Pool owners with an ordinary filter pump want the floor and lower walls cleaned without electricity in the water and without a second pump. We supply a large pool-equipment manufacturer, which sells under its own name and reopens the price every year. It needs a suction-side pool cleaner: a head on the end of the suction hose that moves by itself, driven only by the water that the pump draws.

The pools are up to 10 x 5 m, with coves, steps and drain covers. The head works on nine 1 m hose sections, which must not wind up. It must not stick itself to the floor and starve the pump. With the pump off, it must sink and rest upright. It lives in chlorinated water and full sun. Owners carry it, drop it and pull it out by the hose, and they replace worn parts themselves.

Our firm moulds, machines and welds plastics, and has a small metal shop. Regular suppliers provide castings, pressings, rubber, extrusions, springs, fasteners and coatings.

| Item | Target or limit |
|---|---|
| Volume | 30,000 a year |
| Pump | 3.8 to 4.5 m³/h, suction up to 0.3 bar |
| Hose | push-fit cuff, nominal 38 mm, gripping at 38.4 mm; 55 mm deep, 43 mm outside |
| Debris | passes an 8 mm ball |
| Inlet loss, head sealed to the floor | at most 5 kPa at 4.5 m³/h |
| Hose twist torque | at most 0.1 N m |
| Pull or push along the hose | 100 N |
| Wall contact; knock on any part that sticks out | 10 N; 30 N |
| Assembled head in its carton | 600 x 450 x 400 mm |
| Dry mass | at most 1.8 kg |
| Wear parts | changed by hand, without tools |
| Factory cost | at most 15 euros, falling yearly |

## Design

**What the water has to do**

1. *Drive.* A turbine would need blades, gears and shaft seals. In a 24 mm pipe, a rotor with an 8 mm hub leaves passages of (24 - 8)/2 = 8 mm, with nothing over for the debris ball, so it would need a wider housing of its own. A hinged flapper puts pivots in sandy water. I choose a soft tube with a flattened waist. Fast flow sucks the waist shut, and hose suction in the chamber round it opens it again. Each stop of the water column jerks the head forward.

2. *Diaphragm.* It is moulded in TPU with a 1.5 mm wall. The waist opens to about 37 x 8 mm and is soft, so that an 8 mm ball can squeeze through. Its folds have a 2.2 mm inner radius, which they keep when the flats meet. I estimate that it shuts from about 3.7 m³/h. That is close under the pump's 3.8, so a tank test must settle the beat.

3. *Return suction.* The hose's suction reaches the chamber between an inner and an outer tube. The gap at the throat is π(15² - 13.3²) = 151 mm². The inner tube's bore is 24.2 mm at its ends and 21.3 mm in the middle, because it is cored from both ends.

**Gripping the floor without sticking to it**

4. *Disc.* A flexible TPU disc, 406 mm across its fins, seals against the floor. Its 49 holes limit the grip, and 36 fins, 30 mm high, lift it over drains and up coves. It turns in a track in the foot with 1 mm of axial play.

5. *Foot.* This is TPU too, so that it can be worked over the body's flange by hand. A front window above the disc stays open whatever the disc does: 71.5 x 9.7 mm = 694 mm². At 4.5 m³/h the water runs through it at 1.8 m/s. With a loss factor of 2.5 that costs 2.5 x 1.6 = 4 kPa. Eight slots, 8.4 mm high, let dirt in along the floor.

**The lean of the tube**

6. *45 degrees.* At 60 degrees the same tube stands 409 mm high, too tall for the carton. At 30 degrees the rim of the deflector wheel comes within 5 mm of the floor and catches on coves. At 45 degrees the head is 343 mm high and the rim clears the floor by 67 mm.

**Turning back from walls, and staying down**

7. *Float.* A hollow float on a swinging arm turns the head back when it climbs. It holds an estimated 280 ml of air, so it lifts with about 2.7 N. At its upper stop, where the lever is shortest, that still gives about 2.7 N x 50 mm = 0.135 N m, against pivot friction near 0.01 N m. It lifts through 103 degrees and sways 45 degrees each way. A blown float would need a separate hinge pin. Two ASA halves, welded through the link's ring, form their own hollow axle.

8. *Ballast.* Without weights the float would carry the head off the floor. Steel rusts wherever its coating chips. Two zinc die-castings of about 25 cm³, at 6.7 g/cm³ about 165 g each, sit low under the shroud. One shape serves both sides, which saves a die.

9. *Deflector wheel.* A free HDPE wheel, 275 mm across, reaches 249 mm forward of the disc's axis, 46 mm beyond the disc. It rolls the head off steps and obstacles.

**A hose that does not wind up**

10. *Swivel.* The outer tube turns on an HDPE thrust washer. Suction presses it down with 0.03 N/mm² x π x 18.3² = 31.6 N. At a friction of 0.15 and a radius of 17.5 mm, the torque is 0.083 N m. The tube has 0.8 mm of end play.

11. *Nut.* One acetal nut keeps both swivel and wheel. Its coarse 50 x 4 mm thread is done up by hand.

**Materials and cost**

12. ASA goes where the sun reaches: shroud, collar, float and outer tube. Cheaper ABS serves for the body, cartridge, inlet plate and inner tube, which are largely covered. Snaps do most of the fastening. Only the weights take screws, four in all.

**Making**

- At 30,000 a year, moulds pay for every plastic piece. Walls are mostly 2 to 3 mm, with draft.
- Disc, shroud, wheel, washer and inlet plate are shaped to leave two-plate moulds. The disc's film gate is cut out of its centre hole.
- Body, foot, diaphragm, cartridge and tubes need split cavities and cores. Collar, link and nut need slides.
- The body's thread is chased on the lathe, as we have no unscrewing core. It runs into a chamfered relief.
- The ballast is die-cast, tumbled and powder-coated.
- Bought: four 4.2 x 13 tapping screws and one DIN 6799 size 10 clip, all in 316 stainless steel.
- There are no cables. The only hose joint is the spigot, a taper leading to a 38.4 mm band.

**Assembly and service**

1. Screw the weights to the body.
2. Fit the inlet plate and inner tube to the diaphragm, slide the cartridge over them, and push this cassette into the body from below.
3. Work the foot over the flange, then peel the disc into its track.
4. Lower the shroud onto the body's key.
5. Weld the float round the link, test it for leaks, clip the link into the collar, and snap the collar on.
6. Add wheel, washer and outer tube, then the nut.

For service, the disc and foot peel off. Two tabs are then pinched to draw the cassette, while the swivel stays in place. With hose, nut and wheel off, the float set pulls off by hand.

**Check against the brief**

| Target | Verdict |
|---|---|
| Pump range | to be tested; the shutting flow has little margin |
| 8 mm ball | to be tested: the window is 9.7 mm high, but the soft waist opens to only about 8 mm and may have to give; the slots are 8.4 mm high, but on that way the ball must first lift the soft disc |
| Inlet loss | met by calculation: 4 kPa |
| Hose cuff | met: 38.4 mm band, 57 mm spigot |
| Hose twist | met by calculation: 0.083 N m at 0.3 bar and a friction of 0.15; with sand, to be tested |
| 100 N along the hose | outer tube under 0.4 MPa, washer 100/165 = 0.6 MPa; the foot's grip on the flange, if the disc snags, to be tested |
| 10 N at the wall | to be tested; spokes estimated good for 40 N |
| 30 N knock | to be tested; estimated 53 MPa in the link against 65 for acetal |
| Carried and dropped | not shown; the buyer must name a drop height, then float, link and spokes are to be drop-tested |
| Carton | met: 522 x 406 x 343 mm, with the float at either stop |
| Mass | met by estimate: 1.5 kg |
| Sinks and rests upright | sinking to be tested; upright missed by estimate, as the weight acts at 80 mm and the sole ends at 67 mm; see below |
| Coves, steps, walls | to be tested |
| Tool-free wear parts | no tool needed; the hand forces are to be tested |
| Sun and chlorine | to be tested; UV-stabilised grades, polyether TPU, coated zinc; chlorine attacks acetal, so link and nut must be soaked, then loaded |
| 15 euros | not costed: piece costs and yearly savings must be worked out before release; served by ABS under cover, one ballast shape, snaps and the chased thread |

Weak spots that stay open:

- The diaphragm is a wear part of untested life, and its parting line runs along the folds. If they split there in a life test, the mould must part elsewhere, and the ribs on the flats must be redrawn to leave it.
- With the float up, the flooded head weighs only an estimated 90 g, acting 80 mm forward, while the sole reaches 67 mm. It may lean by up to a degree until suction holds it down. The shroud leaves little room for more zinc. So the present weights, 280 g in water, must move back by more than 90 x 13/280 = 4 mm, and the shroud must clear them.
- Square on to a high wall, the hose end touches before the wheel: it reaches 319 mm forward, the wheel 249. The wheel leads on steps from about 70 to 240 mm high. If the head stalls at a wall in the pool, the hose end needs a bumper.
- The float link isn't yet shown to withstand a knock. By the same estimate it yields at 30 x 65/53 = 37 N, less than a hand's full force. If it fails the knock or drop test, it must be strengthened.

design.py (build123d, millimetres) builds the pieces and their assembly, and ends with product, the parts list, where each made piece names the folder of its shop programs. Its other words: bodies: what moves as one, the first standing still; joins: how the copies of a body hold; joints: a tree, each at 0 in the pose drawn; holds_by: the pair that keeps a setting, or hand, or load; stops: copies that meet at the end of a range; order: each copy with the way it comes from, and how far; show: about six seconds of the product at work; comes_out: pulls right out; yearly: how many are made in a year; spec: the ratings, loads, sizes and flows of such a product; lead: screwed in along its way. Part 1 of 2:

FILE: design.py
"""Suction-side diaphragm pool cleaner: finned disc, 45 degree body, swinging float and deflector wheel."""
import functools
import math

from build123d import *


# The tube leans toward +y, the front. Pieces on it share one frame: z along the tube, from the point
# where it crosses the disc's axis, +y toward the floor. Profiles are lists of (radius, z).
LEAN = 45
CROSSING = 24
TUBE = Location((0, 0, CROSSING), (LEAN - 90, 0, 0))
DRAFT_ANGLE = 0.6
DRAFT = math.tan(math.radians(DRAFT_ANGLE))
WALL = 2.4
PLAY = 0.2
LATCH_PLAY = 0.3
SQUEEZE = 0.4  # by which a soft seal is drawn into its seat

# Finned disc
DISC_R, DISC_HOLE_R, DISC_T = 203, 50, 3
DISC_LIFT, DISC_HUB_R, DISC_STEP_LIFT, DISC_STEP_R, DISC_FLAT_R, DISC_EDGE_T = 8.5, 77, 4.5, 90, 150, 1.8
FINS, FIN_ROOT_R, FIN_HEIGHT, FIN_NOSE, FIN_T, FIN_DRAFT = 36, 145, 31, 9, 3.2, 1
LOBE_R, LOBE_W, NOTCH_R, NOTCH_W = 183, 10, 157, 6
VENT_D, VENT_RINGS, VENT_GROUPS, VENT_SPREAD = 5, (94, 117, 139), 6, 15
RELIEF_D, RELIEF_R, RELIEF_PAIR_ANGLE, RELIEF_SPREAD = 9, 83, 210, 8
DISC_TURN = 6

# Foot
SOLE_R, FOOT_BORE_R, TRACK_R, TRACK_PLAY = 70, 46.3, 49.3, 0.5
BRIM_R, BRIM_TOP, WINDOW_W = 62, 13.8, 74
SOCKET_AF, SOCKET_Z, SOCKET_TOP = 124, 23.5, 31.7
FLANGE_AF, FLANGE_Z, FLANGE_T, LIP_AF = 118, 26, 3.2, 109
FOOT_RIB_T, REAR_RIB_X = 2.5, 24
SLOTS, SLOT_W, REAR_SLOT_W, SLOT_DEPTH, TREAD_W, TREAD_DEPTH = 8, 19, 32, 8.4, 6, 4.5

# Main body
BARREL_R, BARREL_WALL, BODY_TOP = 27.3, 2.3, 187
BELL_Z, BELL_R, BELL_BORE_R, SEAT_Z, BAND_R, BAND_Z = -42, 31.8, 29, 36, 33.2, (11, 23)
THREAD_R, THREAD_PITCH, THREAD_DEPTH, THREAD_FLANK = 25, 4, 1.7, 20  # trapezoidal thread, 50 x 4
THREAD_Z, NUT_TURNS, HELIX_Z, JOURNAL_Z = 166, 4, 166.5, 172.5
RUN_OUT_R, RUN_OUT_Z, RUN_OUT_CHAMFER = 25.1, (163, 169.5), 2
LEDGE_R, LEDGE_Z = 16, (157.6, 160)
KEY_W, KEY_R, KEY_TOP = 4, 30.2, 151
REST_R, REST_Z = 31, 96
CATCH_W, CATCH_H, CATCH_Z, CATCH_L, CATCH_SLOPE = 5, 0.8, 113, 5, 35
GUIDE_W, GUIDE_H, FUNNEL_W, FUNNEL_Z = 4, 1, 34, (-28, 14)

# Cassette
MOUTH_Z, MOUTH_BORE_R, PLATE_TOP = 26, 26.8, 33.8
LUG_W, LUG_L, LUG_R, LUG_RAMP, LUG_PITCH = 3, 3, 27.2, 1, 11
SLEEVE_R, SLEEVE_WALL, SLEEVE_TOP, SLEEVE_RIBS = (25.2, 23.6), 1.8, 156.5, 4
CLIP_W, CLIP_T, CLIP_Z, BARB_R, BARB_L, TAB_Z = 12, 1.7, 14, 29.9, 4, -8
PLATE_HOLE_R, PLATE_T, PLATE_DEPTH, PLATE_RIBS = 16.6, 2.2, 5, 12
INLET_Z, INLET_R, SKIN = 21, 14.6, 1.5
# Sections of the waist: z, half width, half gap, inner radius of the two folds
WAIST = [(38, 14.6, 14.6, 14.6), (60, 16.5, 10.5, 7.5), (82, 18.5, 4.7, 2.4), (98, 18.5, 4.4, 2.2), (118, 15.5, 9, 6.2), (136, 12.1, 12.1, 12.1)]
WAIST_RIBS, WAIST_RIB_PITCH, WAIST_RIB_T = 5, 4, 1.4
PIPE_R, PIPE_BORE_R, PIPE_Z, PIPE_TOP = 13.3, 12.1, 138, 415
RIDGE_R, RIDGE_Z, OUTLET_TOP = 14.1, (143, 147), 155
PIPS, PIP_R, PIP_Z, GRIP_RINGS, GRIP_PITCH = 4, 14.8, 396, 10, 3
STOP_TAB_R, STOP_TAB_W, STOP_TAB_T = 19.5, 6, 2

# Hose swivel
WASHER_R, WASHER_T, WASHER_BORE_R, WASHER_LAND_R, WASHER_LAND_H = 23.1, 2, 16.3, 18.3, 0.5
TUBE_FLANGE_R, TUBE_PLAY, THROAT_R, THROAT_Z = 23.1, 0.8, 15, 330
TUBE_R, NECK_R, RING_R, RING_W, RING_Z = (18.1, 17.8), 18.4, 20.6, 4.4, (250, 259)
NECK_MARK_D, NECK_MARK_Z = 6, 239
SPIGOT_R, SPIGOT_TIP_R, SPIGOT_Z, TUBE_TOP = 19.2, 17.5, 375, 434  # the 38 mm push-fit cuff of sectional pool hose goes over the taper and grips the 38.4 mm band
NUT_R, NUT_FLANGE_R, NUT_FLANGE_T, NUT_SHOULDER, NUT_TOP, NUT_TOP_R = 25.6, 28.9, 2, 217, 225, 22.7
FLUTES, FLUTE_R, FLUTE_DEPTH, NUT_TURN = 8, 5, 2, 35

# Deflector wheel
HUB_Z, HUB_R, HUB_PLAY = (155, 186), (32, 30), 0.3
RIM_R, RIM_Z, RIM_T = 137.5, (198, 215.5), 4
SPOKES, SPOKE_WALL, SPOKE_DEPTH, SPOKE_BLEND, WHEEL_TURN = 3, 2, 30, 3, -1
SPOKE = [(26, 179, 8), (58, 180.5, 7.4), (85, 186, 7), (110, 195.5, 6.6), (135.5, 211, 6.3)]  # radius, z of the back, half width
DISH = [(26, 156), (60, 162), (86, 171), (110, 183), (135, 200.5)]

# Shroud
DECK_Z, SKIRT_Z = 109, 34
DOME = [(-36, 55.2, 1.5), (0, 54.2, 1.5), (36, 52.7, 1.5), (78, 48.7, 2.3), (DECK_Z, 43.6, 0)]  # z, radius, shift to the front
# Skirt outlines: height, tilt, rear, rear corner, side, front corner, front
SKIRT = [(SKIRT_Z, 0, -73, (63, -58), 74, (64, 101), 114), (47, 3.5, -60, (49, -49), 61, (52, 87), 103), (55, 5, -34, (22, -26), 40, (35, 74), 95)]
SKIRT_STEP, SKIRT_CORNERS = 1.4, (20, 5)
GROOVES, GROOVE_R, GROOVE_DEPTH = [(0.66, 32, 88), (0.33, 56, 94)], 1.8, 0.7  # share of the skirt's height, from y, to y

# Ballast
BALLAST_X, BALLAST_Y, BALLAST_Z, BALLAST_DRAFT = 34, 3, 40, 1.2  # inner face; middle of its two screws
# Half outlines (along the cleaner, up) by their distance from the inner face
BALLAST = {0: [(53, -7.6), (53, 1), (31, 6), (5, 24)], 3: [(52.8, -7.5), (52.8, 0.8), (29, 5.9), (4.5, 23.5)], 11: [(52, -7.3), (52, -0.5), (12, 5.7), (3, 8)],
           18: [(45, -7.1), (45, -0.8), (14, 4.4), (3, 5.6)], 25: [(33, -6.9), (33, -2.5), (13, 1.5), (3, 3)]}
BALLAST_CORE_D, BALLAST_CORES = 3, [(side * x, y) for side in (1, -1) for x, y in ((45, -3), (38, -2.5), (31, -1.5), (11, -1), (3.5, 0), (12, 7), (3.5, 9))]
SCREW_PITCH, SCREW_D, SCREW_L, SCREW_HOLE_D, SCREW_SEAT, HEAD_ROOM_D = 44, 4.2, 13, 4.6, 10, 9
BOSS_D, BOSS_SOCKET, PILOT_D, PILOT_FLOORS = 8.4, 6, 3.3, (21, 30.4)

# Holes that let the air out of shroud and collar as the cleaner sinks
DECK_AIR_D, DECK_AIR_R, COLLAR_AIR_D, COLLAR_AIR_R = 4, 36, 2, 31.2
REAR_AIR_ANGLES, FRONT_AIR_ANGLES = (255, 285), (42, 72, 108, 138)

# Float collar and pivot link
COLLAR = [(43.8, DECK_Z), (41.8, 130), (35, HUB_Z[0])]
SADDLE_Z, SADDLE_R, SADDLE_TOP = 128, 16, 42
PIVOT_R, PIVOT_FLOOR, PIVOT_CORE_R, PIVOT_HEAD = 7, 36, 2.9, 2.8
E_CLIP_D, E_CLIP_OD, E_CLIP_T, E_CLIP_GAP = 10, 20, 1.2, 8.7  # DIN 6799 size 10
COLLAR_RIB_ANGLES, LOOP_W, LOOP_L, LOOP_SLIT = (27, 57, 123, 153), 13, 16, 2
BLADE_R, BLADE_T, BLADE_L, SWAY = 13.7, 4.4, 2.8, 45  # short of the dead point, where the bulb would lie on the link's axis
LINK_T, LINK_RING_R, LINK_HORN_R, LINK_STEM, LINK_WEB, LINK_RIM, LINK_FLANGE_R, LINK_FLANGE_T = 6.5, 18.5, 22, 13.5, 4.8, 2.5, 15, 1.8
HORN_ROOT_R, HEEL_ROOT_R, FLOAT_SINK = 0.3, 1.2, 2  # swayed off the shroud, the float sinks onto the heel under its eyelet

# Float: x from the eyelet toward the bulb, y away from the tube, z across
EYE_OUT, EYE_R, EYE_HALF, EYE_BORE_R, EYE_MOUTH_R, EYE_THROAT = 66.5, 22.3, 16, 12, 19, 6
AXLE_R, EYE_SLOT_W, EYE_SLOT_ANGLES, BULKHEAD_R, EYE_STOP_T = 14, 7, (62, 350), 28, 3.2
# Sections: x, belly, back, crown of the back, half width, swell of the cheek
FLOAT = [(0, -3, 21, 0.8, 13, 0), (27, 4, 27, 1, 14, 0), (57, 13.5, 36, 1.2, 14, 0), (81, 20, 43.5, 1.8, 16, 0.1), (94, 16, 47.5, 2.8, 20.5, 0.5),
         (110, 2, 53, 4.2, 29, 0.9), (133, -11, 57.5, 5.5, 39.5, 1), (152, -10.5, 54.5, 7, 43, 1), (168, -4.5, 45.5, 9, 43, 0.9),
         (182, 4, 33, 10, 41, 0.6), (188, 8.5, 26, 7, 32, 0.6), (192, 12, 20.5, 3.5, 18, 0.7), (193.5, 14.5, 17.5, 1.2, 6, 0.7)]
FLOAT_SECTIONS, CREASE_R = 30, 2.5
SEAM_STEP, SEAM_PLAY, WELD_MELT, MELT_ROOM = 1.6, 0.15, 0.3, 0.15
CHEEK_FLUTES = [[(122, 32), (143, 19), (168, 9)], [(125, 41), (149, 27), (173, 14.5)], [(135, 46), (156, 34.5), (177, 20)]]
CHEEK_FLUTE_R, CHEEK_FLUTE_DEPTH = 3.5, 1
DIMPLE_AT, DIMPLE_R, DIMPLE_DEPTH = (121, 38), 6, 0.9
FLOAT_HANG, FLOAT_LIFT = -0.35, 103

ON_BASE = (Align.CENTER, Align.CENTER, Align.MIN)


def profile(points, plane=Plane.XZ, rounds=()):
    """A closed outline on a plane; rounds lists (corner number, radius)."""
    with BuildSketch(plane) as sketch:
        with BuildLine():
            Polyline(points, close=True)
        make_face()
        for corner, radius in rounds:
            fillet(sketch.vertices().sort_by_distance((*points[corner], 0))[0], radius)
    return sketch.sketch


def polar(radius, angle):
    return radius * math.cos(math.radians(angle)), radius * math.sin(math.radians(angle))


def ballast_seat(side):
    """The inner face of the right (1) or left (-1) weight, in the product's frame: x along the cleaner, y up, z outward."""
    return Location(Plane((side * BALLAST_X, BALLAST_Y, BALLAST_Z), (0, side, 0), (side, 0, 0)))


def screw_places(z):
    """A weight's two screws, in its own frame, from the rear to the front on the right side."""
    return [Pos(x, 0, z) for x in (-SCREW_PITCH / 2, SCREW_PITCH / 2)]


def level(height, tilt=0):
    """A plane at that height above the floor, in the tube's frame."""
    return Plane(TUBE.inverse() * Location((0, 0, height), (tilt, 0, 0)))


def octagon(across_flats, plane):
    with BuildSketch(plane) as sketch:
        RegularPolygon(across_flats / 2, 8, major_radius=False, rotation=22.5)
    return sketch.sketch


def barrel(z):
    """The barrel's outer radius: it widens downward from the wheel's journal."""
    return BARREL_R + (JOURNAL_Z - z) * DRAFT


def keyed(bottom, top, rooms):
    """The barrel's outline with its key, grown by a room at each end."""
    with BuildPart() as form:
        for z, room in zip((bottom, top), rooms):
            with BuildSketch(Plane.XY.offset(z)):
                Rectangle(KEY_W + 2 * room, KEY_R + room, align=(Align.CENTER, Align.MIN))
        loft(ruled=True)
        with Locations((0, 0, bottom)):
            Cone(*(barrel(top) + room for room in rooms), top - bottom, align=ON_BASE)
    return form.part


def keyed_bore(bottom, top):
    """The bore that slips over the barrel and its key."""
    return keyed(bottom, top, (PLAY + (top - bottom) * DRAFT, PLAY))


def keyed_sleeve(bottom, top, wall):
    """The outside of a sleeve round that bore, with that wall at its free end."""
    lean = (top - bottom) * DRAFT
    return keyed(bottom, top, (PLAY + wall + lean, PLAY + wall + 2 * lean))


def helical(points, start, turns):
    """An outline of (radius, z above the helix) swept along the nut's thread from that height."""
    with BuildPart() as coil:
        with BuildLine() as course:
            Helix(THREAD_PITCH, turns * THREAD_PITCH, THREAD_R, center=(0, 0, start))
        sweep(profile([(radius, z + start) for radius, z in points]), course.line, is_frenet=True)
    return coil.part


def tooth(root, crest, play=-0.05):
    """The section of the nut's thread from its root radius to its crest; with a play above zero, that of the body's groove."""
    half = lambda radius: THREAD_PITCH / 4 + play + (THREAD_R - THREAD_DEPTH / 2 - radius) * math.tan(math.radians(THREAD_FLANK))
    return [(root, -half(root)), (crest, -half(crest)), (crest, half(crest)), (root, half(root))]


def thread_groove():
    return tooth(THREAD_R - THREAD_DEPTH - 0.3, THREAD_R, 0.05)


@functools.cache
def make_finned_disc():
    top = DISC_LIFT + DISC_T
    with BuildPart() as fin:
        extrude(profile([(FIN_ROOT_R - 4, 1.2), (LOBE_R - 0.5, 0.3), (DISC_R, FIN_HEIGHT - FIN_NOSE), (DISC_R, FIN_HEIGHT + 1.5)], rounds=[(3, 4), (2, 3)]), FIN_T, both=True)
        lean = (FIN_HEIGHT + 2) * math.tan(math.radians(FIN_DRAFT))
        wedge = [(-FIN_T / 2, 0), (FIN_T / 2, 0), (FIN_T / 2 - lean, FIN_HEIGHT + 2), (lean - FIN_T / 2, FIN_HEIGHT + 2)]
        extrude(profile(wedge, Plane.YZ), DISC_R + 1, both=True, mode=Mode.INTERSECT)
    with BuildPart() as disc:
        # The raised hub lies on the foot's sole, which holds the large holes clear of the floor
        revolve(profile([(DISC_HOLE_R, DISC_LIFT), (DISC_HUB_R - 2, DISC_LIFT), (DISC_STEP_R, DISC_STEP_LIFT), (DISC_FLAT_R, 0), (DISC_R, 0), (DISC_R, DISC_EDGE_T), (LOBE_R - 10, DISC_EDGE_T),
                         (DISC_FLAT_R, WALL), (DISC_STEP_R, DISC_STEP_LIFT + DISC_T), (DISC_HUB_R + 1, top - 1), (DISC_HUB_R, top), (DISC_HOLE_R, top)]), Axis.Z)
        # Scalloped rim: a lobe under each fin
        pitch, lobe, notch = 360 / FINS, math.degrees(LOBE_W / 2 / LOBE_R), math.degrees(NOTCH_W / 2 / NOTCH_R)
        tooth = [(NOTCH_R, notch - pitch / 2), (LOBE_R, -lobe), (LOBE_R, lobe), (NOTCH_R, pitch / 2 - notch)]
        with BuildSketch() as rim:
            Polygon([polar(r, a + k * pitch) for k in range(FINS) for r, a in tooth], align=None)
            fillet(rim.vertices(), 3)
        extrude(amount=2 * top, both=True, mode=Mode.INTERSECT)
        # Holes that limit the disc's grip on the floor
        with BuildSketch():
            for radius in VENT_RINGS:
                for turn in (0,) if radius == VENT_RINGS[-1] else (-VENT_SPREAD, 0, VENT_SPREAD):
                    with PolarLocations(radius, VENT_GROUPS, turn):
                        Circle(VENT_D / 2)
            with Locations([polar(RELIEF_R, RELIEF_PAIR_ANGLE + k * 360 / VENT_GROUPS) for k in range(1, VENT_GROUPS)]):
                Circle(RELIEF_D / 2)
            with Locations([polar(RELIEF_R - 1.5, RELIEF_PAIR_ANGLE + turn) for turn in (-RELIEF_SPREAD, RELIEF_SPREAD)]):
                Circle(VENT_D / 2)
        extrude(amount=2 * top, both=True, mode=Mode.SUBTRACT)
        with PolarLocations(0, FINS):
            add(fin.part)
    return disc.part


@functools.cache
def water_slots():
    """The ways in along the floor, which part the sole into pads (the rear one is wider), and the hollow between each pad's two treads"""
    ways = [(Plane.XZ.rotated((0, 0, k * 360 / SLOTS)), (SLOT_W if k else REAR_SLOT_W) / 2) for k in range(SLOTS)]
    with BuildPart() as slots:
        Cylinder(SOLE_R + 1, TREAD_DEPTH, align=ON_BASE)
        for plane, half in ways:
            tread = half + TREAD_W
            extrude(profile([(-tread, 0), (tread, 0), (tread + 0.3, TREAD_DEPTH), (-tread - 0.3, TREAD_DEPTH)], plane), SOLE_R + 1, dir=plane.z_dir, mode=Mode.SUBTRACT)
        for plane, half in ways:
            extrude(profile([(-half - 1, -1), (half + 1, -1), (half - 0.5, SLOT_DEPTH), (0.5 - half, SLOT_DEPTH)], plane.offset(FOOT_BORE_R - 6)), SOLE_R - FOOT_BORE_R + 7, dir=plane.z_dir)
    return slots.part


@functools.cache
def make_foot():
    """Window and slots are open whatever the disc does: the window alone passes 4.5 m3/h at 4 kPa, so the head can't seal itself to the floor."""
    sole, brim = DISC_LIFT - TRACK_PLAY, DISC_LIFT + DISC_T + TRACK_PLAY
    with BuildPart() as foot:
        # Sole, disc track and wall; the sole is cut flat at the rear, where the disc is started over it
        revolve(profile([(0, 0), (SOLE_R - 2.5, 0), (SOLE_R, 3), (SOLE_R, sole - 1), (SOLE_R - 1, sole), (TRACK_R, sole), (TRACK_R, SOCKET_Z + 1), (0, SOCKET_Z + 1)]), Axis.Z)
        split(bisect_by=Plane.XZ.offset(SOCKET_AF / 2), keep=Keep.BOTTOM)
        # Brim over the disc
        with BuildSketch(Plane.XY.offset(brim)):
            Circle(BRIM_R)
            Rectangle(2 * REAR_RIB_X + FOOT_RIB_T, SOCKET_AF / 2 - 1, align=(Align.CENTER, Align.MAX))
        extrude(amount=BRIM_TOP - brim)
        # Socket for the body's flange
        extrude(octagon(SOCKET_AF, Plane.XY.offset(SOCKET_Z)), SOCKET_TOP - SOCKET_Z)
        chamfer(foot.edges().group_by(Axis.Z)[-1], 1.2)
        # Front window, for leaves, insects and twigs that ride over the disc
        with Locations((0, 0, BRIM_TOP)):
            Box(WINDOW_W, BRIM_R, SOCKET_Z - BRIM_TOP, align=(Align.CENTER, Align.MIN, Align.MIN), mode=Mode.SUBTRACT)
        # Ribs between brim and socket: one at each side, two at the rear, and a post in the window
        with BuildSketch(Plane.XY.offset(brim + 1)):
            Rectangle(SOCKET_AF - 1, FOOT_RIB_T)
            Rectangle(FOOT_RIB_T, SOCKET_AF / 2 - 6, align=(Align.CENTER, Align.MIN))
            with Locations((-REAR_RIB_X, 0), (REAR_RIB_X, 0)):
                Rectangle(FOOT_RIB_T, SOCKET_AF / 2 - 1, align=(Align.CENTER, Align.MAX))
        extrude(amount=SOCKET_Z - brim)
        revolve(profile([(0, 0), (FOOT_BORE_R + 1.5, 0), (FOOT_BORE_R, 1.5), (FOOT_BORE_R, SOCKET_TOP), (0, SOCKET_TOP)]), Axis.Z, mode=Mode.SUBTRACT)
        # Groove that grips the flange, and a lip with a lead-in
        extrude(octagon(FLANGE_AF - 2 * SQUEEZE, Plane.XY.offset(FLANGE_Z)), FLANGE_T, mode=Mode.SUBTRACT)
        loft([octagon(LIP_AF, Plane.XY.offset(FLANGE_Z + FLANGE_T)), octagon(LIP_AF + 4, Plane.XY.offset(SOCKET_TOP))], mode=Mode.SUBTRACT)
        add(water_slots(), mode=Mode.SUBTRACT)
    return foot.part


@functools.cache
def body_bore():
    """Bell, cassette seat and barrel, drafted both ways from the ledge that carries the hose swivel."""
    seat, under, crest = barrel(SEAT_Z) - BARREL_WALL, barrel(LEDGE_Z[0]) - BARREL_WALL, THREAD_R - THREAD_DEPTH + 0.1
    mouth = BELL_BORE_R + (SEAT_Z - BELL_Z) * DRAFT
    with BuildPart() as guides:
        # Two flared grooves turn the cassette by its keys until its clips face their windows
        revolve(profile([(0, BELL_Z), (mouth + GUIDE_H, BELL_Z), (BELL_BORE_R + GUIDE_H, SEAT_Z), (0, SEAT_Z)]), Axis.Z)
        side = [(FUNNEL_W / 2, FUNNEL_Z[0]), (GUIDE_W / 2 + 2 * PLAY + 0.1, FUNNEL_Z[1]), (GUIDE_W / 2 + PLAY, SEAT_Z)]
        extrude(profile(side + [(-x, z) for x, z in side[::-1]]), BAND_R, both=True, mode=Mode.INTERSECT)
    with BuildPart() as bore:
        revolve(profile([(0, BELL_Z - 1), (mouth, BELL_Z - 1), (BELL_BORE_R, SEAT_Z), (seat + 0.4, SEAT_Z), (seat, SEAT_Z + 0.4),
                         (under, LEDGE_Z[0] - 0.6), (under - 0.6, LEDGE_Z[0]), (LEDGE_R + 1, LEDGE_Z[0]), (LEDGE_R, LEDGE_Z[0] + 1), (LEDGE_R, LEDGE_Z[1]), (crest, LEDGE_Z[1]),
                         (crest + (BODY_TOP - LEDGE_Z[1]) * DRAFT * 0.9, BODY_TOP - 1), (THREAD_R - 0.3, BODY_TOP), (0, BODY_TOP)]), Axis.Z)
        add(guides.part)
    return bore.part


@functools.cache
def body_moulding():
    """The main body before its thread is cut."""
    with BuildPart() as flange:
        extrude(octagon(FLANGE_AF, level(FLANGE_Z)), FLANGE_T + 1)
        with BuildSketch(Plane(level(FLANGE_Z).origin, level(FLANGE_Z).y_dir, (1, 0, 0))):
            Rectangle(FLANGE_AF - 0.1, 2 * FLANGE_T)
        extrude(amount=FLANGE_AF, both=True, taper=DRAFT_ANGLE, mode=Mode.INTERSECT)
    with BuildPart() as catches:
        # The collar's loops snap under them; their sloping faces draw collar and shroud down onto the shoulder, and let go at a hand's pull once nut and wheel are off
        edge, slope = barrel(CATCH_Z) + PLAY, math.tan(math.radians(CATCH_SLOPE))
        revolve(profile([(edge - 1, CATCH_Z - slope), (edge + CATCH_H, CATCH_Z + CATCH_H * slope), (edge + CATCH_H, CATCH_Z + 1), (edge - 1, CATCH_Z + CATCH_L + 1)]), Axis.Z)
        Box(4 * edge, CATCH_W, 4 * CATCH_Z, mode=Mode.INTERSECT)
    with BuildPart() as body:
        revolve(profile([(0, BELL_Z), (BAND_R - 0.4, BELL_Z), (BAND_R - 1, BAND_Z[0] - 1), (BAND_R, BAND_Z[0]), (BAND_R, BAND_Z[1]), (BELL_R, BAND_Z[1] + 1), (BELL_R, SEAT_Z + 1), (barrel(SEAT_Z + 4), SEAT_Z + 4),
                         (barrel(REST_Z - 3), REST_Z - 3), (REST_R, REST_Z - 2), (REST_R, REST_Z), (barrel(REST_Z), REST_Z),
                         (BARREL_R, JOURNAL_Z), (BARREL_R, BODY_TOP - 0.5), (BARREL_R - 0.5, BODY_TOP), (0, BODY_TOP)]), Axis.Z)
        split(bisect_by=level(FLANGE_Z), keep=Keep.TOP)
        add(flange.part)
        # Key for shroud and collar, above the shoulder that they stand on
        extrude(profile([(THREAD_R, REST_Z - 1), (KEY_R, REST_Z - 1), (KEY_R, KEY_TOP - 2), (THREAD_R, KEY_TOP + 2)], Plane.YZ), KEY_W / 2, both=True)
        add(catches.part)
        # Bosses that the two weights are screwed to
        for side in (1, -1):
            for place, floor in zip(screw_places(-BALLAST_X)[::side], PILOT_FLOORS):
                face = BALLAST_X + BOSS_SOCKET
                with Locations(TUBE.inverse() * ballast_seat(side) * place):
                    Cone(BOSS_D / 2 + face * DRAFT, BOSS_D / 2, face, align=ON_BASE)
                    with Locations((0, 0, floor)):
                        Cone(PILOT_D / 2 - 0.05, PILOT_D / 2 + 0.08, face - floor, align=ON_BASE, mode=Mode.SUBTRACT)
        add(body_bore(), mode=Mode.SUBTRACT)
        # Windows for the cartridge's clips
        with BuildSketch(Plane.YZ):
            with Locations((0, CLIP_Z + BELL_BORE_R * DRAFT - LATCH_PLAY)):
                Rectangle(CLIP_W + 4 * PLAY, BARB_L + LATCH_PLAY, align=(Align.CENTER, Align.MIN))
        extrude(amount=BAND_R + 1, both=True, taper=-DRAFT_ANGLE, mode=Mode.SUBTRACT)
    return body.part


@functools.cache
def make_main_body():
    with BuildPart() as body:
        add(body_moulding())
        # Four turns of thread for the nut, chased into a chamfered relief instead of moulded on an unscrewing core
        low, high = RUN_OUT_Z
        revolve(profile([(0, low), (RUN_OUT_R, low), (RUN_OUT_R, high), (RUN_OUT_R - RUN_OUT_CHAMFER, high + RUN_OUT_CHAMFER), (0, high + RUN_OUT_CHAMFER)]), Axis.Z, mode=Mode.SUBTRACT)
        with Locations([Location((0, 0, k * THREAD_PITCH), (0, 0, NUT_TURN)) for k in range(NUT_TURNS + 2)]):
            add(helical(thread_groove(), HELIX_Z, 1), mode=Mode.SUBTRACT)
    return body.part


@functools.cache
def cartridge_bore():
    """The wide mouth that takes the inlet plate, and the chamber round the diaphragm."""
    clip = BELL_BORE_R - PLAY - CLIP_T
    with BuildPart() as bore:
        revolve(profile([(0, TAB_Z), (clip + (MOUTH_Z - TAB_Z) * DRAFT, TAB_Z), (clip, MOUTH_Z), (MOUTH_BORE_R + 0.1, MOUTH_Z + 0.6), (MOUTH_BORE_R, PLATE_TOP), (SLEEVE_R[0] - SLEEVE_WALL, PLATE_TOP),
                         (SLEEVE_R[1] - SLEEVE_WALL, SLEEVE_TOP), (0, SLEEVE_TOP)]), Axis.Z)
    return bore.part


@functools.cache
def make_cartridge():
    mouth = BELL_BORE_R - PLAY
    with BuildPart() as clips:
        # The clips end in tabs below the body's flange: with the foot peeled off, finger and thumb pinch them and draw the cassette
        revolve(profile([(0, TAB_Z), (mouth, TAB_Z), (mouth, CLIP_Z), (BARB_R, CLIP_Z), (BARB_R, CLIP_Z + 0.8), (mouth, CLIP_Z + BARB_L), (mouth, MOUTH_Z), (0, MOUTH_Z)]), Axis.Z)
        Box(4 * mouth, CLIP_W, 4 * MOUTH_Z, mode=Mode.INTERSECT)
    with BuildPart() as cartridge:
        revolve(profile([(0, MOUTH_Z), (mouth, MOUTH_Z), (mouth, SEAT_Z - 0.5), (mouth - 0.5, SEAT_Z), (MOUTH_BORE_R - 0.2, SEAT_Z), (SLEEVE_R[0], SEAT_Z + 1.2), (SLEEVE_R[1], SLEEVE_TOP), (0, SLEEVE_TOP)]), Axis.Z)
        add(clips.part)
        # Two pointed keys for the grooves in the body
        key = [(-GUIDE_W / 2, MOUTH_Z), (GUIDE_W / 2, MOUTH_Z), (GUIDE_W / 2, SEAT_Z - 4), (0.6, SEAT_Z - 1), (-0.6, SEAT_Z - 1), (-GUIDE_W / 2, SEAT_Z - 4)]
        extrude(profile(key), mouth + GUIDE_H - 0.1, both=True)
        # Ribs that centre the sleeve in the barrel
        crest = barrel(SLEEVE_TOP) - BARREL_WALL - PLAY
        for k in range(SLEEVE_RIBS):
            rib = [(SLEEVE_R[1] - 0.5, SEAT_Z + 90), (crest + 0.3, SEAT_Z + 90), (crest, SLEEVE_TOP - 2), (SLEEVE_R[1] - 0.5, SLEEVE_TOP)]
            extrude(profile(rib, Plane.XZ.rotated((0, 0, k * 360 / SLEEVE_RIBS))), 0.7, both=True)
        add(cartridge_bore(), mode=Mode.SUBTRACT)
        # Windows for the inlet plate's lugs, one at each side of each key
        with BuildSketch(Plane.XZ):
            with Locations([(side * LUG_PITCH / 2, PLATE_TOP - PLATE_DEPTH) for side in (1, -1)]):
                Rectangle(LUG_W + 2 * PLAY, LUG_L, align=(Align.CENTER, Align.MIN))
        extrude(amount=mouth + 1, both=True, mode=Mode.SUBTRACT)
    return cartridge.part


@functools.cache
def make_inlet_plate():
    outer, web, low = MOUTH_BORE_R - 0.1, PLATE_TOP - PLATE_T, PLATE_TOP - PLATE_DEPTH
    with BuildPart() as rib:
        extrude(profile([(PLATE_HOLE_R + 3.4, web + 0.5), (PLATE_HOLE_R + 4.4, low + 0.6), (outer - 1, low + 0.6), (outer - 1, web + 0.5)]), 0.6, both=True)
    with BuildPart() as lugs:
        # Ramped at 30 degrees or less both ways: a firm push on the inner tube frees the plate once the cassette is out of the body
        revolve(profile([(outer - 1, low), (outer - 0.05, low), (LUG_R, low + LUG_RAMP), (LUG_R, low + LUG_RAMP + 0.4), (outer - 0.2, low + LUG_L), (outer - 1, low + LUG_L)]), Axis.Z)
        Box(LUG_PITCH + LUG_W, 4 * LUG_R, 4 * PLATE_TOP, mode=Mode.INTERSECT)
        Box(LUG_PITCH - LUG_W, 4 * LUG_R, 4 * PLATE_TOP, mode=Mode.SUBTRACT)
    with BuildPart() as plate:
        revolve(profile([(PLATE_HOLE_R, web), (outer - 2, web), (outer - 1.8, low), (outer - 0.1, low), (outer, low + LUG_RAMP), (outer - 0.05, PLATE_TOP - 0.6), (outer - 0.6, PLATE_TOP), (PLATE_HOLE_R, PLATE_TOP)]), Axis.Z)
        add(lugs.part)
        with PolarLocations(0, PLATE_RIBS):
            add(rib.part)
    return plate.part


@functools.cache
def waist(grow):
    """The flattened passage of the diaphragm, or its outside. Each section is two flats and two round folds, which keep their radius when the flats meet."""
    sections = []
    for z, width, gap, fold in WAIST:
        blend = 2 * math.degrees(math.atan2(width - fold, gap - fold)) - 90 if gap > fold else 45
        x, y = polar(fold + grow, blend)
        x += width - fold
        arcs = []
        for side in (1, -1):
            arcs.append(ThreePointArc((side * x, -side * y, z), (side * (width + grow), 0, z), (side * x, side * y, z), mode=Mode.PRIVATE))
            arcs.append(ThreePointArc((side * x, side * y, z), (0, side * (gap + grow), z), (-side * x, side * y, z), mode=Mode.PRIVATE))
        sections.append(Face(Wire(arcs)))
    with BuildPart() as passage:
        loft(sections)
    return passage.part


@functools.cache
def make_diaphragm():
    """Drawn open. From about 3.7 m3/h the flow sucks the waist shut; hose suction in the chamber round it opens it again."""
    start, end, web = WAIST[0][0], WAIST[-1][0], PLATE_TOP - PLATE_T
    groove, socket, ridge = PLATE_HOLE_R + SQUEEZE, PIPE_R - SQUEEZE, RIDGE_R - SQUEEZE
    with BuildPart() as diaphragm:
        add(waist(SKIN))
        # Lengthwise ribs on both flats: low ones at the inlet, deep ones at the outlet
        for k in range(WAIST_RIBS):
            x = (k - (WAIST_RIBS - 1) / 2) * WAIST_RIB_PITCH
            fall = math.sqrt(1 - (x / (INLET_R + SKIN)) ** 2)
            for crest in ([(13.5, 44), (14.2, 56), (7.6, 82), (5, 86)], [(5, 100), (11.8, 112), (14.2, 126), (11.5, 132)]):
                rib = [(y * fall, z) for y, z in crest] + [(-y * fall, z) for y, z in crest[::-1]]
                extrude(profile(rib, Plane.YZ.offset(x)), WAIST_RIB_T / 2, both=True)
        add(waist(0), mode=Mode.SUBTRACT)
        # Inlet end, grooved for the plate
        revolve(profile([(INLET_R + 1, INLET_Z), (PLATE_HOLE_R + 2, INLET_Z), (PLATE_HOLE_R + 2, INLET_Z + 2.5), (PLATE_HOLE_R, INLET_Z + 3.5), (PLATE_HOLE_R, web - 4), (PLATE_HOLE_R + 3.3, web - 3),
                         (PLATE_HOLE_R + 3.3, web), (groove, web), (groove, PLATE_TOP), (groove + 1.4, PLATE_TOP), (groove + 1.4, PLATE_TOP + 1),
                         (INLET_R + SKIN, start), (INLET_R, start), (INLET_R, INLET_Z + 2)]), Axis.Z)
        # Outlet end, grooved for the inner tube's ridge
        revolve(profile([(PIPE_BORE_R, end), (PIPE_BORE_R + SKIN, end), (PIPE_R + 2, PIPE_Z), (PIPE_R + 2, RIDGE_Z[0] - 1), (RIDGE_R + 2.4, RIDGE_Z[0] + 1), (RIDGE_R + 2.4, RIDGE_Z[1] + 1),
                         (PIPE_R + 2, RIDGE_Z[1] + 2), (PIPE_R + 2, OUTLET_TOP - 4), (RIDGE_R + 2.4, OUTLET_TOP - 3), (RIDGE_R + 2.4, OUTLET_TOP), (PIPE_R + 0.6, OUTLET_TOP), (socket, OUTLET_TOP - 1.5),
                         (socket, RIDGE_Z[1]), (ridge, RIDGE_Z[1] - 0.4), (ridge, RIDGE_Z[1] - 1.2), (socket, RIDGE_Z[0]), (socket, PIPE_Z), (PIPE_BORE_R, PIPE_Z)]), Axis.Z)
    return diaphragm.part


@functools.cache
def make_inner_tube():
    middle = (PIPE_Z + PIPE_TOP) / 2
    grip = [point for k in range(GRIP_RINGS) for z in [OUTLET_TOP + 5 + k * GRIP_PITCH] for point in ((PIPE_R, z), (PIPE_R + 0.5, z + 0.5), (PIPE_R + 0.5, z + 1.3), (PIPE_R, z + 1.8))]
    with BuildPart() as pip:
        extrude(profile([(PIPE_R - 0.5, PIP_Z - 5), (PIP_R, PIP_Z - 2), (PIP_R, PIP_Z + 2), (PIPE_R - 0.5, PIP_Z + 5)]), 1, both=True)
    with BuildPart() as tab:
        with Locations((PIPE_R - 0.5, 0, OUTLET_TOP)):
            Box(STOP_TAB_R - PIPE_R + 0.5, STOP_TAB_W, STOP_TAB_T, align=(Align.MIN, Align.CENTER, Align.MIN))
    with BuildPart() as tube:
        # Ridged plug, stop collar and grip rings; the bore is cored from both ends
        revolve(profile([(PIPE_BORE_R, PIPE_Z), (PIPE_R - 0.3, PIPE_Z), (PIPE_R, PIPE_Z + 1), (PIPE_R, RIDGE_Z[0]), (RIDGE_R, RIDGE_Z[1] - 1.2), (RIDGE_R, RIDGE_Z[1] - 0.4), (PIPE_R, RIDGE_Z[1]),
                         (PIPE_R, OUTLET_TOP), (PIP_R, OUTLET_TOP), (PIP_R, OUTLET_TOP + 1.5), (PIPE_R, OUTLET_TOP + 2.5), *grip, (PIPE_R, PIPE_TOP - 1), (PIPE_R - 0.3, PIPE_TOP),
                         (PIPE_BORE_R, PIPE_TOP), (PIPE_BORE_R - (middle - PIPE_Z) * DRAFT, middle)]), Axis.Z)
        # Pips centre it in the outer tube, and tabs under the body's ledge keep it in the diaphragm; both leave the suction gap open
        with PolarLocations(0, PIPS):
            add(pip.part)
            add(tab.part)
    return tube.part


@functools.cache
def make_thrust_washer():
    low, top = LEDGE_Z[1], LEDGE_Z[1] + WASHER_T
    with BuildPart() as washer:
        # The wide face lies on the body's ledge, and the bore there centres its rim; the outer tube turns on a narrow land close to the axis
        revolve(profile([(WASHER_BORE_R, low), (WASHER_R - 0.3, low), (WASHER_R, low + 0.3), (WASHER_R, top - WASHER_LAND_H),
                         (WASHER_LAND_R + WASHER_LAND_H, top - WASHER_LAND_H), (WASHER_LAND_R, top), (WASHER_BORE_R, top)]), Axis.Z)
    return washer.part


@functools.cache
def make_outer_tube():
    low, shoulder = LEDGE_Z[1] + WASHER_T, THREAD_Z - TUBE_PLAY
    bore = lambda z: THROAT_R + abs(z - THROAT_Z) * DRAFT * 0.85
    rings = [point for z, above in zip(RING_Z, (NECK_R, TUBE_R[0]))
             for point in ((NECK_R, z - RING_W / 2), (RING_R, z - RING_W / 2 + 0.2), (RING_R, z + RING_W / 2 - 0.2), (above, z + RING_W / 2))]
    # The outside follows the draft of the bore, so that the wall stays even from the gate to the spigot
    points = [(bore(low) + 0.3, low), (TUBE_FLANGE_R, low), (TUBE_FLANGE_R, shoulder - 0.1), (RING_R + 0.6, shoulder), (RING_R + 0.55, shoulder + 3), (NECK_R + 1, shoulder + 4.5),
              (NECK_R + 0.4, NUT_TOP - 3), (RING_R, NUT_TOP - 2), (RING_R, NUT_TOP + 4), (NECK_R, NUT_TOP + 5.5), *rings,
              (TUBE_R[1], SPIGOT_Z - 6), (SPIGOT_R, SPIGOT_Z + 2), (SPIGOT_R, SPIGOT_Z + 18), (SPIGOT_TIP_R, TUBE_TOP),
              (bore(TUBE_TOP), TUBE_TOP), (THROAT_R, THROAT_Z), (bore(low), low + 0.3)]
    with BuildPart() as tube:
        revolve(profile(points, rounds=[(8, 1.5), (11, 1.6), (12, 1.6), (15, 1.6), (16, 1.6), (21, 1)]), Axis.Z)
        # Round recess on the neck
        with Locations(Plane((0.6 - NECK_R, 0, NECK_MARK_Z), z_dir=(-1, 0, 0))):
            Cone(NECK_MARK_D / 2, NECK_MARK_D / 2 + 0.5, 1, align=ON_BASE, mode=Mode.SUBTRACT)
    return tube.part


@functools.cache
def make_nut():
    bore, flange, root = RING_R + HUB_PLAY, BODY_TOP + NUT_FLANGE_T, THREAD_R - THREAD_DEPTH
    with BuildPart() as flute:
        with Locations(Location((NUT_R + FLUTE_R, 0, flange + 1.5), (0, -math.degrees(FLUTE_DEPTH / (NUT_SHOULDER - flange)), 0))):
            Cylinder(FLUTE_R, NUT_TOP - flange + 2, align=ON_BASE)
    with BuildPart() as nut:
        # Spigot, the flange that keeps the wheel, and the grip
        revolve(profile([(bore + (NUT_TOP - THREAD_Z) * DRAFT, THREAD_Z), (root - 0.3, THREAD_Z), (root, THREAD_Z + 0.3), (root, BODY_TOP - 0.8), (root + 0.8, BODY_TOP),
                         (NUT_FLANGE_R, BODY_TOP), (NUT_FLANGE_R, flange), (NUT_R, flange), (NUT_R - 0.4, NUT_SHOULDER), (NUT_TOP_R, NUT_TOP), (bore, NUT_TOP)], rounds=[(6, 0.8), (8, 6)]), Axis.Z)
        # Male thread, half a turn at a time; done up, its upper flank bears on the body's
        with Locations([Location((0, 0, (k + 1) * THREAD_PITCH / 2), (0, 0, 180 * (k + 1))) for k in range(2 * NUT_TURNS)]):
            add(helical(tooth(root - 0.4, THREAD_R - PLAY), HELIX_Z + 0.05, 0.5))
        with PolarLocations(0, FLUTES):
            add(flute.part, mode=Mode.SUBTRACT)
    return nut.part


@functools.cache
def spoke(inset):
    """A spoke of the wheel, reaching below its underside; with an inset, its channel."""
    with BuildPart() as arm:
        for radius, back, half in SPOKE:
            top, half, depth = back - 1.2 * inset, half - inset, SPOKE_DEPTH + inset
            flare = depth * 2 * DRAFT
            add(profile([(-half - flare, top - depth), (half + flare, top - depth), (half - flare, top), (flare - half, top)], Plane.YZ.offset(radius), [(2, 3.5 - inset), (3, 3.5 - inset)]))
        loft()
    return arm.part


@functools.cache
def dish(lift=0.0):
    """All that lies under the wheel's spokes."""
    with BuildPart() as under:
        with BuildSketch(Plane.YZ):
            with BuildLine():
                Spline([(r, z + lift) for r, z in DISH])
                Polyline((DISH[0][0], DISH[0][1] + lift), (0, DISH[0][1] + lift), (0, 100), (2 * RIM_R, 100), (2 * RIM_R, DISH[-1][1] + lift), (DISH[-1][0], DISH[-1][1] + lift))
            make_face()
        revolve(axis=Axis.Z)
    return under.part


@functools.cache
def make_deflector_wheel():
    bore, hub_slope = BARREL_R + HUB_PLAY, (HUB_R[0] - HUB_R[1]) / (HUB_Z[1] - HUB_Z[0])
    with BuildPart() as channel:
        add(spoke(SPOKE_WALL))
        revolve(profile([(HUB_R[1] + 0.5, HUB_Z[0] - 1), (RIM_R - RIM_T, HUB_Z[0] - 1), (RIM_R - RIM_T - 1, RIM_Z[1]), (HUB_R[1] + 1.5, RIM_Z[1])], Plane.YZ), Axis.Z, mode=Mode.INTERSECT)
    with BuildPart() as wheel:
        # The spokes blend into the hub; their undersides are dished
        reach = SPOKE[0][1] - 2 * SPOKE_DEPTH
        revolve(profile([(0, reach), (HUB_R[0] + (HUB_Z[0] - reach) * hub_slope, reach), (HUB_R[1], HUB_Z[1]), (0, HUB_Z[1])], Plane.YZ, [(2, 0.8)]), Axis.Z)
        with PolarLocations(0, SPOKES, -90):
            add(spoke(0))
        fillet(wheel.edges(Select.NEW).filter_by(lambda edge: edge.bounding_box().max.Z > HUB_Z[0]), SPOKE_BLEND)
        add(dish(), mode=Mode.SUBTRACT)
        revolve(profile([(0, HUB_Z[0]), (HUB_R[0] - 1, HUB_Z[0]), (HUB_R[0] - 0.6, HUB_Z[0] + 2), (0, HUB_Z[0] + 2)]), Axis.Z)
        revolve(profile([(RIM_R - RIM_T, RIM_Z[0] + 1), (RIM_R - RIM_T + 0.5, RIM_Z[0]), (RIM_R - 0.5, RIM_Z[0]), (RIM_R, DISH[-1][1]),
                         (RIM_R - 0.5, RIM_Z[1] - 1.2), (RIM_R - 1.2, RIM_Z[1]), (RIM_R - RIM_T + 1.1, RIM_Z[1]), (RIM_R - RIM_T + 0.4, RIM_Z[1] - 1.2)]), Axis.Z)
        with PolarLocations(0, SPOKES, -90):
            add(channel.part, mode=Mode.SUBTRACT)
        revolve(profile([(0, HUB_Z[0]), (bore + 0.9, HUB_Z[0]), (bore + (HUB_Z[1] - HUB_Z[0]) * DRAFT, HUB_Z[0] + 0.6), (bore, HUB_Z[1]), (0, HUB_Z[1])]), Axis.Z, mode=Mode.SUBTRACT)
    return wheel.part

def skirt_outline(row, inset=0.0, drop=0.0):
    height, tilt, rear, rear_corner, side, front_corner, front = row
    a, b = (rear_corner[0] - inset, rear_corner[1] + inset), (front_corner[0] - inset, front_corner[1] - inset)
    with BuildSketch(level(height - drop, tilt)) as sketch:
        with BuildLine():
            ThreePointArc((-a[0], a[1]), (0, rear + inset), a)
            ThreePointArc(a, (side - inset, (a[1] + b[1]) / 2), b)
            ThreePointArc(b, (0, front - inset), (-b[0], b[1]))
            ThreePointArc((-b[0], b[1]), (inset - side, (a[1] + b[1]) / 2), (-a[0], a[1]))
        make_face()
        fillet(sketch.vertices().sort_by(Axis.Y)[-2:], SKIRT_CORNERS[1])
        fillet(sketch.vertices().filter_by(lambda v: abs(v.Y - a[1]) < 1e-3), SKIRT_CORNERS[0])
    return sketch.sketch


@functools.cache
def shroud_form(wall):
    """Dome and stepped skirt as one solid; with a wall, the room under them."""
    inset, drop = 0.75 * wall, 0.7 * wall
    with BuildPart() as form:
        for z, radius, shift in DOME:
            with BuildSketch(Plane.XY.offset(z)):
                with Locations((0, shift)):
                    Circle(radius - wall)
        loft()
        split(bisect_by=level(SKIRT_Z + 3), keep=Keep.TOP)
        if wall:
            split(bisect_by=Plane.XY.offset(DECK_Z - wall), keep=Keep.BOTTOM)
        loft([skirt_outline(SKIRT[0], inset, drop), skirt_outline(SKIRT[1], inset, drop)], ruled=True)
        loft([skirt_outline(SKIRT[1], inset + SKIRT_STEP, drop), skirt_outline(SKIRT[2], inset, drop)], ruled=True)
    return form.part


def surface_point(solid, start, direction):
    """Where a line from outside first meets the solid, and the normal there."""
    return min(solid.find_intersection_points(Axis(start, direction)), key=lambda hit: (hit[0] - Vector(start)).length)


@functools.cache
def make_shroud():
    floor = level(0)
    with BuildPart() as grooves:
        for share, start, end in GROOVES:
            for side in (1, -1):
                path = []
                for y, depth in ((start, -0.2), ((start + end) / 2, GROOVE_DEPTH), (end, -0.2)):
                    z = SKIRT_Z + share * (SKIRT[1][0] + y * math.tan(math.radians(SKIRT[1][1])) - SKIRT_Z)
                    point, normal = surface_point(shroud_form(0), floor.from_local_coords((side * 100, y, z)), (-side, 0, 0))
                    path.append(point + normal * (GROOVE_R - depth))
                with BuildLine() as line:
                    ThreePointArc(*path)
                with BuildSketch(Plane(line.line @ 0, z_dir=line.line % 0)):
                    Circle(GROOVE_R)
                sweep(path=line.line)
    with BuildPart() as shroud:
        add(shroud_form(0))
        add(shroud_form(WALL), mode=Mode.SUBTRACT)
        add(grooves.part, mode=Mode.SUBTRACT)
        # Keyed sleeve, air holes, and ways past the collar's catches
        add(keyed_sleeve(REST_Z, DECK_Z - 1, WALL))
        with Locations([(*polar(DECK_AIR_R, angle), DECK_Z) for angle in REAR_AIR_ANGLES]):
            Cylinder(DECK_AIR_D / 2, 3 * WALL, mode=Mode.SUBTRACT)
        add(keyed_bore(REST_Z - 1, DECK_Z + 1), mode=Mode.SUBTRACT)
        with BuildSketch(Plane.XY.offset(DECK_Z)):
            Rectangle(2 * (barrel(CATCH_Z) + CATCH_H + 2 * PLAY), CATCH_W + 4 * PLAY)
        extrude(amount=REST_Z - DECK_Z, taper=-DRAFT_ANGLE, mode=Mode.SUBTRACT)
    return shroud.part


@functools.cache
def make_ballast():
    """One of two zinc weights, low under the skirt at each side of the disc's axis."""
    with BuildPart() as ballast:
        for depth, half in BALLAST.items():
            with BuildSketch(Plane.XY.offset(depth)) as outline:
                Polygon(half + [(-x, y) for x, y in half[::-1]], align=None)
                fillet(outline.vertices(), 2)
        loft(ruled=True)
        # Sockets for the body's bosses, screw holes, and room for the heads
        with Locations(screw_places(0)):
            Cone(BOSS_D / 2 + PLAY + 0.25, BOSS_D / 2 + PLAY, BOSS_SOCKET, align=ON_BASE, mode=Mode.SUBTRACT)
            with Locations((0, 0, BOSS_SOCKET)):
                Cone(SCREW_HOLE_D / 2, SCREW_HOLE_D / 2 + 0.2, SCREW_SEAT - BOSS_SOCKET, align=ON_BASE, mode=Mode.SUBTRACT)
        with BuildSketch(Plane.XY.offset(SCREW_SEAT)):
            with Locations(screw_places(0)):
                SlotCenterPoint((0, HEAD_ROOM_D), (0, 0), HEAD_ROOM_D)
        extrude(amount=max(BALLAST), taper=-BALLAST_DRAFT, mode=Mode.SUBTRACT)
        # Cored holes let the thick middle freeze
        with BuildSketch():
            with Locations(BALLAST_CORES):
                Circle(BALLAST_CORE_D / 2)
        extrude(amount=max(BALLAST), taper=-BALLAST_DRAFT, mode=Mode.SUBTRACT)
    return ballast.part


@functools.cache
def make_screw():
    """Pan-head tapping screw for plastics, in stainless steel."""
    with BuildPart() as screw:
        Cylinder(8 / 2, 3.5, align=ON_BASE)
        fillet(screw.edges().sort_by(Axis.Z)[-1], 1.5)
        with BuildSketch(Plane.XY.offset(3.5)):
            Rectangle(4.4, 1)
            Rectangle(1, 4.4)
        extrude(amount=-2, mode=Mode.SUBTRACT)
        Cylinder(SCREW_D / 2, SCREW_L, align=(Align.CENTER, Align.CENTER, Align.MAX))
    return screw.part


def saddle(height):
    """A plane square to the pivot link's axis, that far from the tube's; its x is across the cleaner."""
    return Plane((0, -height, SADDLE_Z), (1, 0, 0), (0, -1, 0))


def sector(radii, start, end, plane):
    with BuildSketch(plane) as sketch:
        with BuildLine():
            for radius in radii:
                ThreePointArc(polar(radius, start), polar(radius, (start + end) / 2), polar(radius, end))
            for angle in (start, end):
                Line(polar(radii[0], angle), polar(radii[1], angle))
        make_face()
    return sketch.sketch


@functools.cache
def collar_form(wall):
    """The collar's outside; with a wall, the room in it."""
    (r0, z0), (r1, z1), (r2, z2) = COLLAR
    with BuildPart() as form:
        with BuildSketch(Plane.XZ) as section:
            with BuildLine():
                ThreePointArc((r0 - wall, z0), (r1 - wall, z1), (r2 - 0.7 * wall, z2 - wall))
                Polyline((r2 - 0.7 * wall, z2 - wall), (0, z2 - wall), (0, z0), (r0 - wall, z0))
            make_face()
            if not wall:
                fillet(section.vertices().sort_by_distance((r2, z2, 0))[0], 2)
        revolve(axis=Axis.Z)
    return form.part


@functools.cache
def loop_windows():
    """The windows in the collar's two snap loops, open to its top, where the wheel's hub covers them."""
    inner, outer = BARREL_R - 3, barrel(CATCH_Z) + 2
    with BuildPart() as windows:
        with BuildSketch(Plane.XY.offset(CATCH_Z)):
            with GridLocations(inner + outer, 0, 2, 1):
                Rectangle(outer - inner, CATCH_W + 4 * PLAY)
        extrude(amount=HUB_Z[0] + 1 - CATCH_Z, taper=-DRAFT_ANGLE)
    return windows.part


@functools.cache
def make_float_collar():
    top = HUB_Z[0]
    with BuildPart() as room:
        add(collar_form(WALL))
        # Pad behind the saddle, sleeve and ribs
        pad, lean = SADDLE_R + 1, (top - DECK_Z) * DRAFT
        with BuildSketch(saddle(PIVOT_FLOOR).rotated((-DRAFT_ANGLE, 0, 0))):
            with BuildLine():
                ThreePointArc((-pad, -0.5), (0, -pad), (pad, -0.5))
                Polyline((pad, -0.5), (pad + lean, top - SADDLE_Z), (-pad - lean, top - SADDLE_Z), (-pad, -0.5))
            make_face()
        extrude(amount=SADDLE_TOP, dir=(0, -1, 0), mode=Mode.SUBTRACT)
        add(keyed_sleeve(DECK_Z, top - 1, 1.3), mode=Mode.SUBTRACT)
        for angle in COLLAR_RIB_ANGLES:
            rib = profile([(-0.6, DECK_Z + 2), (0.6, DECK_Z + 2), (0.6 + lean, top), (-0.6 - lean, top)], Plane.YZ.rotated((0, 0, angle)))
            extrude(rib, COLLAR[0][0], dir=(*polar(1, angle), 0), mode=Mode.SUBTRACT)
    with BuildPart() as collar:
        add(collar_form(0))
        with Locations(saddle(PIVOT_FLOOR + 1)):
            Cone(SADDLE_R + 0.6, SADDLE_R, SADDLE_TOP - PIVOT_FLOOR - 1, align=ON_BASE)
        with Locations(saddle(SADDLE_TOP)):
            Cone(SADDLE_R - 0.5, SADDLE_R + 4.5, 5, align=ON_BASE, mode=Mode.SUBTRACT)
        add(room.part, mode=Mode.SUBTRACT)
        add(keyed_bore(DECK_Z - 1, top + 1), mode=Mode.SUBTRACT)
        with Locations([(*polar(COLLAR_AIR_R, angle), top) for angle in REAR_AIR_ANGLES + FRONT_AIR_ANGLES]):
            Cylinder(COLLAR_AIR_D / 2, 2 * WALL + 1, mode=Mode.SUBTRACT)
        # A slit loop at each side of the sleeve snaps under the body's catch
        add(loop_windows(), mode=Mode.SUBTRACT)
        with BuildSketch(Plane.XY.offset(DECK_Z + LOOP_L)):
            with GridLocations(0, LOOP_W + LOOP_SLIT, 1, 2):
                Rectangle(2 * REST_R, LOOP_SLIT)
        extrude(amount=-LOOP_L, taper=-DRAFT_ANGLE, mode=Mode.SUBTRACT)
        # Bearing for the pivot link, the two fans whose sides stop its blade, and pockets that even the wall
        bore = PIVOT_R + PLAY
        revolve(profile([(0, PIVOT_FLOOR - 1), (bore - 0.05, PIVOT_FLOOR - 1), (bore + 0.05, SADDLE_TOP - 0.6), (bore + 0.65, SADDLE_TOP), (0, SADDLE_TOP)], Plane((0, 0, SADDLE_Z), (1, 0, 0), (0, 0, -1))),
                Axis((0, 0, SADDLE_Z), (0, 1, 0)), mode=Mode.SUBTRACT)
        reach, floor = BLADE_R + PLAY, SADDLE_TOP - BLADE_L - PLAY
        with BuildSketch(saddle(floor)):
            for turn in (-SWAY, SWAY):
                Rectangle(BLADE_T, 3 * reach, rotation=turn)
            for side in (1, -1):
                Polygon((0, 0), polar(2 * reach, side * 90 - SWAY), polar(2 * reach, side * 90 + SWAY), align=None)
            Circle(reach, mode=Mode.INTERSECT)
            with GridLocations(PIVOT_R + SADDLE_R - 1, 0, 2, 1):
                SlotOverall(7, 3, rotation=90)
        extrude(amount=SADDLE_TOP - floor, mode=Mode.SUBTRACT)
    return collar.part


@functools.cache
def make_pivot_link():
    """In the float's frame, with its origin in the eyelet."""
    seat, clip = SADDLE_TOP - EYE_OUT, PIVOT_FLOOR - LATCH_PLAY - E_CLIP_T - EYE_OUT
    end = clip - PIVOT_HEAD
    with BuildPart() as flange:
        with Locations(Plane.XZ.offset(-seat - LINK_FLANGE_T - 1)):
            Cylinder(LINK_FLANGE_R, LINK_FLANGE_T + 2, align=ON_BASE)
        with BuildSketch():
            with Locations((0, seat)):
                Rectangle(3 * LINK_FLANGE_R, LINK_FLANGE_T, align=(Align.CENTER, Align.MIN))
        extrude(amount=LINK_FLANGE_R + 1, both=True, taper=DRAFT_ANGLE, mode=Mode.INTERSECT)
    with BuildPart() as blade:
        # It stops the sway with both its ends, straight under the stem
        with Locations(Plane.XZ.offset(-seat - 0.5)):
            Cylinder(BLADE_R, BLADE_L + 0.5, align=ON_BASE)
        Box(4 * BLADE_R, 4 * EYE_OUT, BLADE_T, mode=Mode.INTERSECT)
    with BuildPart() as link:
        # Ring and stem. The horn stops the float short of the wheel, the heel short of the disc; both lead its side loads into the stem
        horn, heel = EYE_SLOT_ANGLES[0] + FLOAT_HANG + FLOAT_LIFT, EYE_SLOT_ANGLES[1] + FLOAT_HANG - FLOAT_SINK
        stem = [(-LINK_RING_R, -AXLE_R + 3), (-LINK_STEM, seat + 1), (LINK_STEM, seat + 1), (LINK_RING_R, -AXLE_R + 3)]
        with BuildSketch() as outline:
            Circle(LINK_RING_R)
            add(sector((AXLE_R, LINK_HORN_R), horn, heel, Plane.XY))
            Polygon(stem, align=None)
            for angle, radius in ((horn, HORN_ROOT_R), (heel, HEEL_ROOT_R)):
                fillet(outline.vertices().sort_by_distance((*polar(LINK_RING_R, angle), 0))[0], radius)
            Circle(AXLE_R + PLAY, mode=Mode.SUBTRACT)
        extrude(amount=LINK_T / 2, both=True, taper=DRAFT_ANGLE)
        # A shallow recess in each face evens the wall and leaves the rims whole
        with BuildSketch(mode=Mode.PRIVATE) as recess:
            add(sector((AXLE_R, LINK_HORN_R - LINK_RIM), horn + 8, heel - 8, Plane.XY))
            Polygon([(x - math.copysign(LINK_RIM, x), y) for x, y in stem], align=None)
            Circle(AXLE_R + PLAY + LINK_RIM, mode=Mode.SUBTRACT)
        for side in (1, -1):
            extrude(Pos(0, 0, side * LINK_WEB / 2) * recess.sketch, LINK_T / 2, dir=(0, 0, side), mode=Mode.SUBTRACT)
        # The flange lies close under the eyelet and takes its side loads
        add(flange.part)
        add(blade.part)
        # Cored pin, grooved for the E-clip
        groove = clip + E_CLIP_T + 0.15
        revolve(profile([(0, seat + 0.5), (PIVOT_R, seat + 0.5), (PIVOT_R, groove), (E_CLIP_D / 2, groove), (E_CLIP_D / 2, clip), (PIVOT_R, clip), (PIVOT_R, end + 0.6), (PIVOT_R - 0.6, end), (0, end)], Plane.XY), Axis.Y)
        revolve(profile([(0, end), (PIVOT_CORE_R, end), (PIVOT_CORE_R - 0.15, seat + 0.5), (0, seat + 0.5)], Plane.XY), Axis.Y, mode=Mode.SUBTRACT)
    return link.part


@functools.cache
def make_link_clip():
    """E-clip in stainless steel, open toward +x."""
    with BuildPart() as clip:
        with BuildSketch():
            Circle(E_CLIP_OD / 2)
            Circle(E_CLIP_D / 2, mode=Mode.SUBTRACT)
            Rectangle(E_CLIP_OD, E_CLIP_GAP, align=(Align.MIN, Align.CENTER), mode=Mode.SUBTRACT)
        extrude(amount=E_CLIP_T)
    return clip.part


@functools.cache
def float_rows(wall):
    """The float's sections at even steps, on curves that never overshoot; with a wall, those of its room."""
    steps = [math.hypot(b[0] - a[0], max(abs(q - p) for p, q in zip(a[1:5], b[1:5]))) for a, b in zip(FLOAT, FLOAT[1:])]
    rates = [[(q - p) / h for p, q in zip(a, b)] for a, b, h in zip(FLOAT, FLOAT[1:], steps)]
    slopes = [rates[0], *([2 * p * q / (p + q) if p * q > 0 else 0 for p, q in zip(a, b)] for a, b in zip(rates, rates[1:])), rates[-1]]
    rows = []
    for i in range(FLOAT_SECTIONS):
        s, k = i * sum(steps) / (FLOAT_SECTIONS - 1), 0
        while k < len(steps) - 1 and s > steps[k]:
            s, k = s - steps[k], k + 1
        t, h = s / steps[k], steps[k]
        rows.append([(1 + 2 * t) * (1 - t) ** 2 * a + t * (1 - t) ** 2 * h * p + t * t * (3 - 2 * t) * b + t * t * (t - 1) * h * q for a, b, p, q in zip(FLOAT[k], FLOAT[k + 1], slopes[k], slopes[k + 1])])
    if not wall:
        return rows
    inner = []
    for k, (x, belly, back, crown, half, swell) in enumerate(rows):
        a, b = rows[max(k - 1, 0)], rows[min(k + 1, len(rows) - 1)]
        steep = lambda i, most: min(math.hypot(1, (b[i] - a[i]) / (b[0] - a[0])), most)
        tip = max(0, 1 - (FLOAT[-1][0] - x) / 25)
        belly, back = belly + wall * steep(1, 1.5), back - wall * steep(2, 1.5)
        thick = rows[k][2] - rows[k][1]
        if tip:
            middle, room = (rows[k][1] + rows[k][2]) / 2, max(back - belly + 2.2 * wall * tip ** 2, 0.45 * thick)
            belly, back = middle - room / 2, middle + room / 2
        inner.append([x - wall * tip ** 2, belly, back, crown * (back - belly) / thick, max(half - wall * steep(4, 1.15) * (1 - 0.3 * tip), 0.6 * half), swell])
    return inner


@functools.cache
def float_form(wall):
    """Half of the arm and bulb, above the seam; with a wall, the room in it."""
    with BuildPart() as form:
        for x, belly, back, crown, half, swell in float_rows(wall):
            crease = (back - crown, half)
            with BuildSketch(Plane.YZ.offset(x)) as section:
                with BuildLine():
                    Bezier((belly, 0), (belly + 0.02 * half, (0.8 - 0.3 * swell) * half), (belly + (0.05 + 0.37 * swell) * (crease[0] - belly), (0.8 + 0.33 * swell) * half), crease)
                    Bezier(crease, (back - 0.2 * crown, 0.55 * half), (back, 0))
                    Line((back, 0), (belly, 0))
                make_face()
                fillet(section.vertices().sort_by(Axis.Y)[-1], min(CREASE_R - wall / 2, 0.15 * (back - belly)))
        loft()
    return form.part


def seam(inset):
    """The outline of the sealed room's seam, that far inside the skin."""
    rows = float_rows(inset)
    with BuildSketch() as sketch:
        with BuildLine():
            Spline([(r[0], r[1]) for r in rows[:-1]] + [(rows[-1][0], (rows[-1][1] + rows[-1][2]) / 2)] + [(r[0], r[2]) for r in rows[-2::-1]])
            Line((rows[0][0], rows[0][1]), (rows[0][0], rows[0][2]))
        make_face()
        Circle(BULKHEAD_R + inset, mode=Mode.SUBTRACT)
    return sketch.sketch
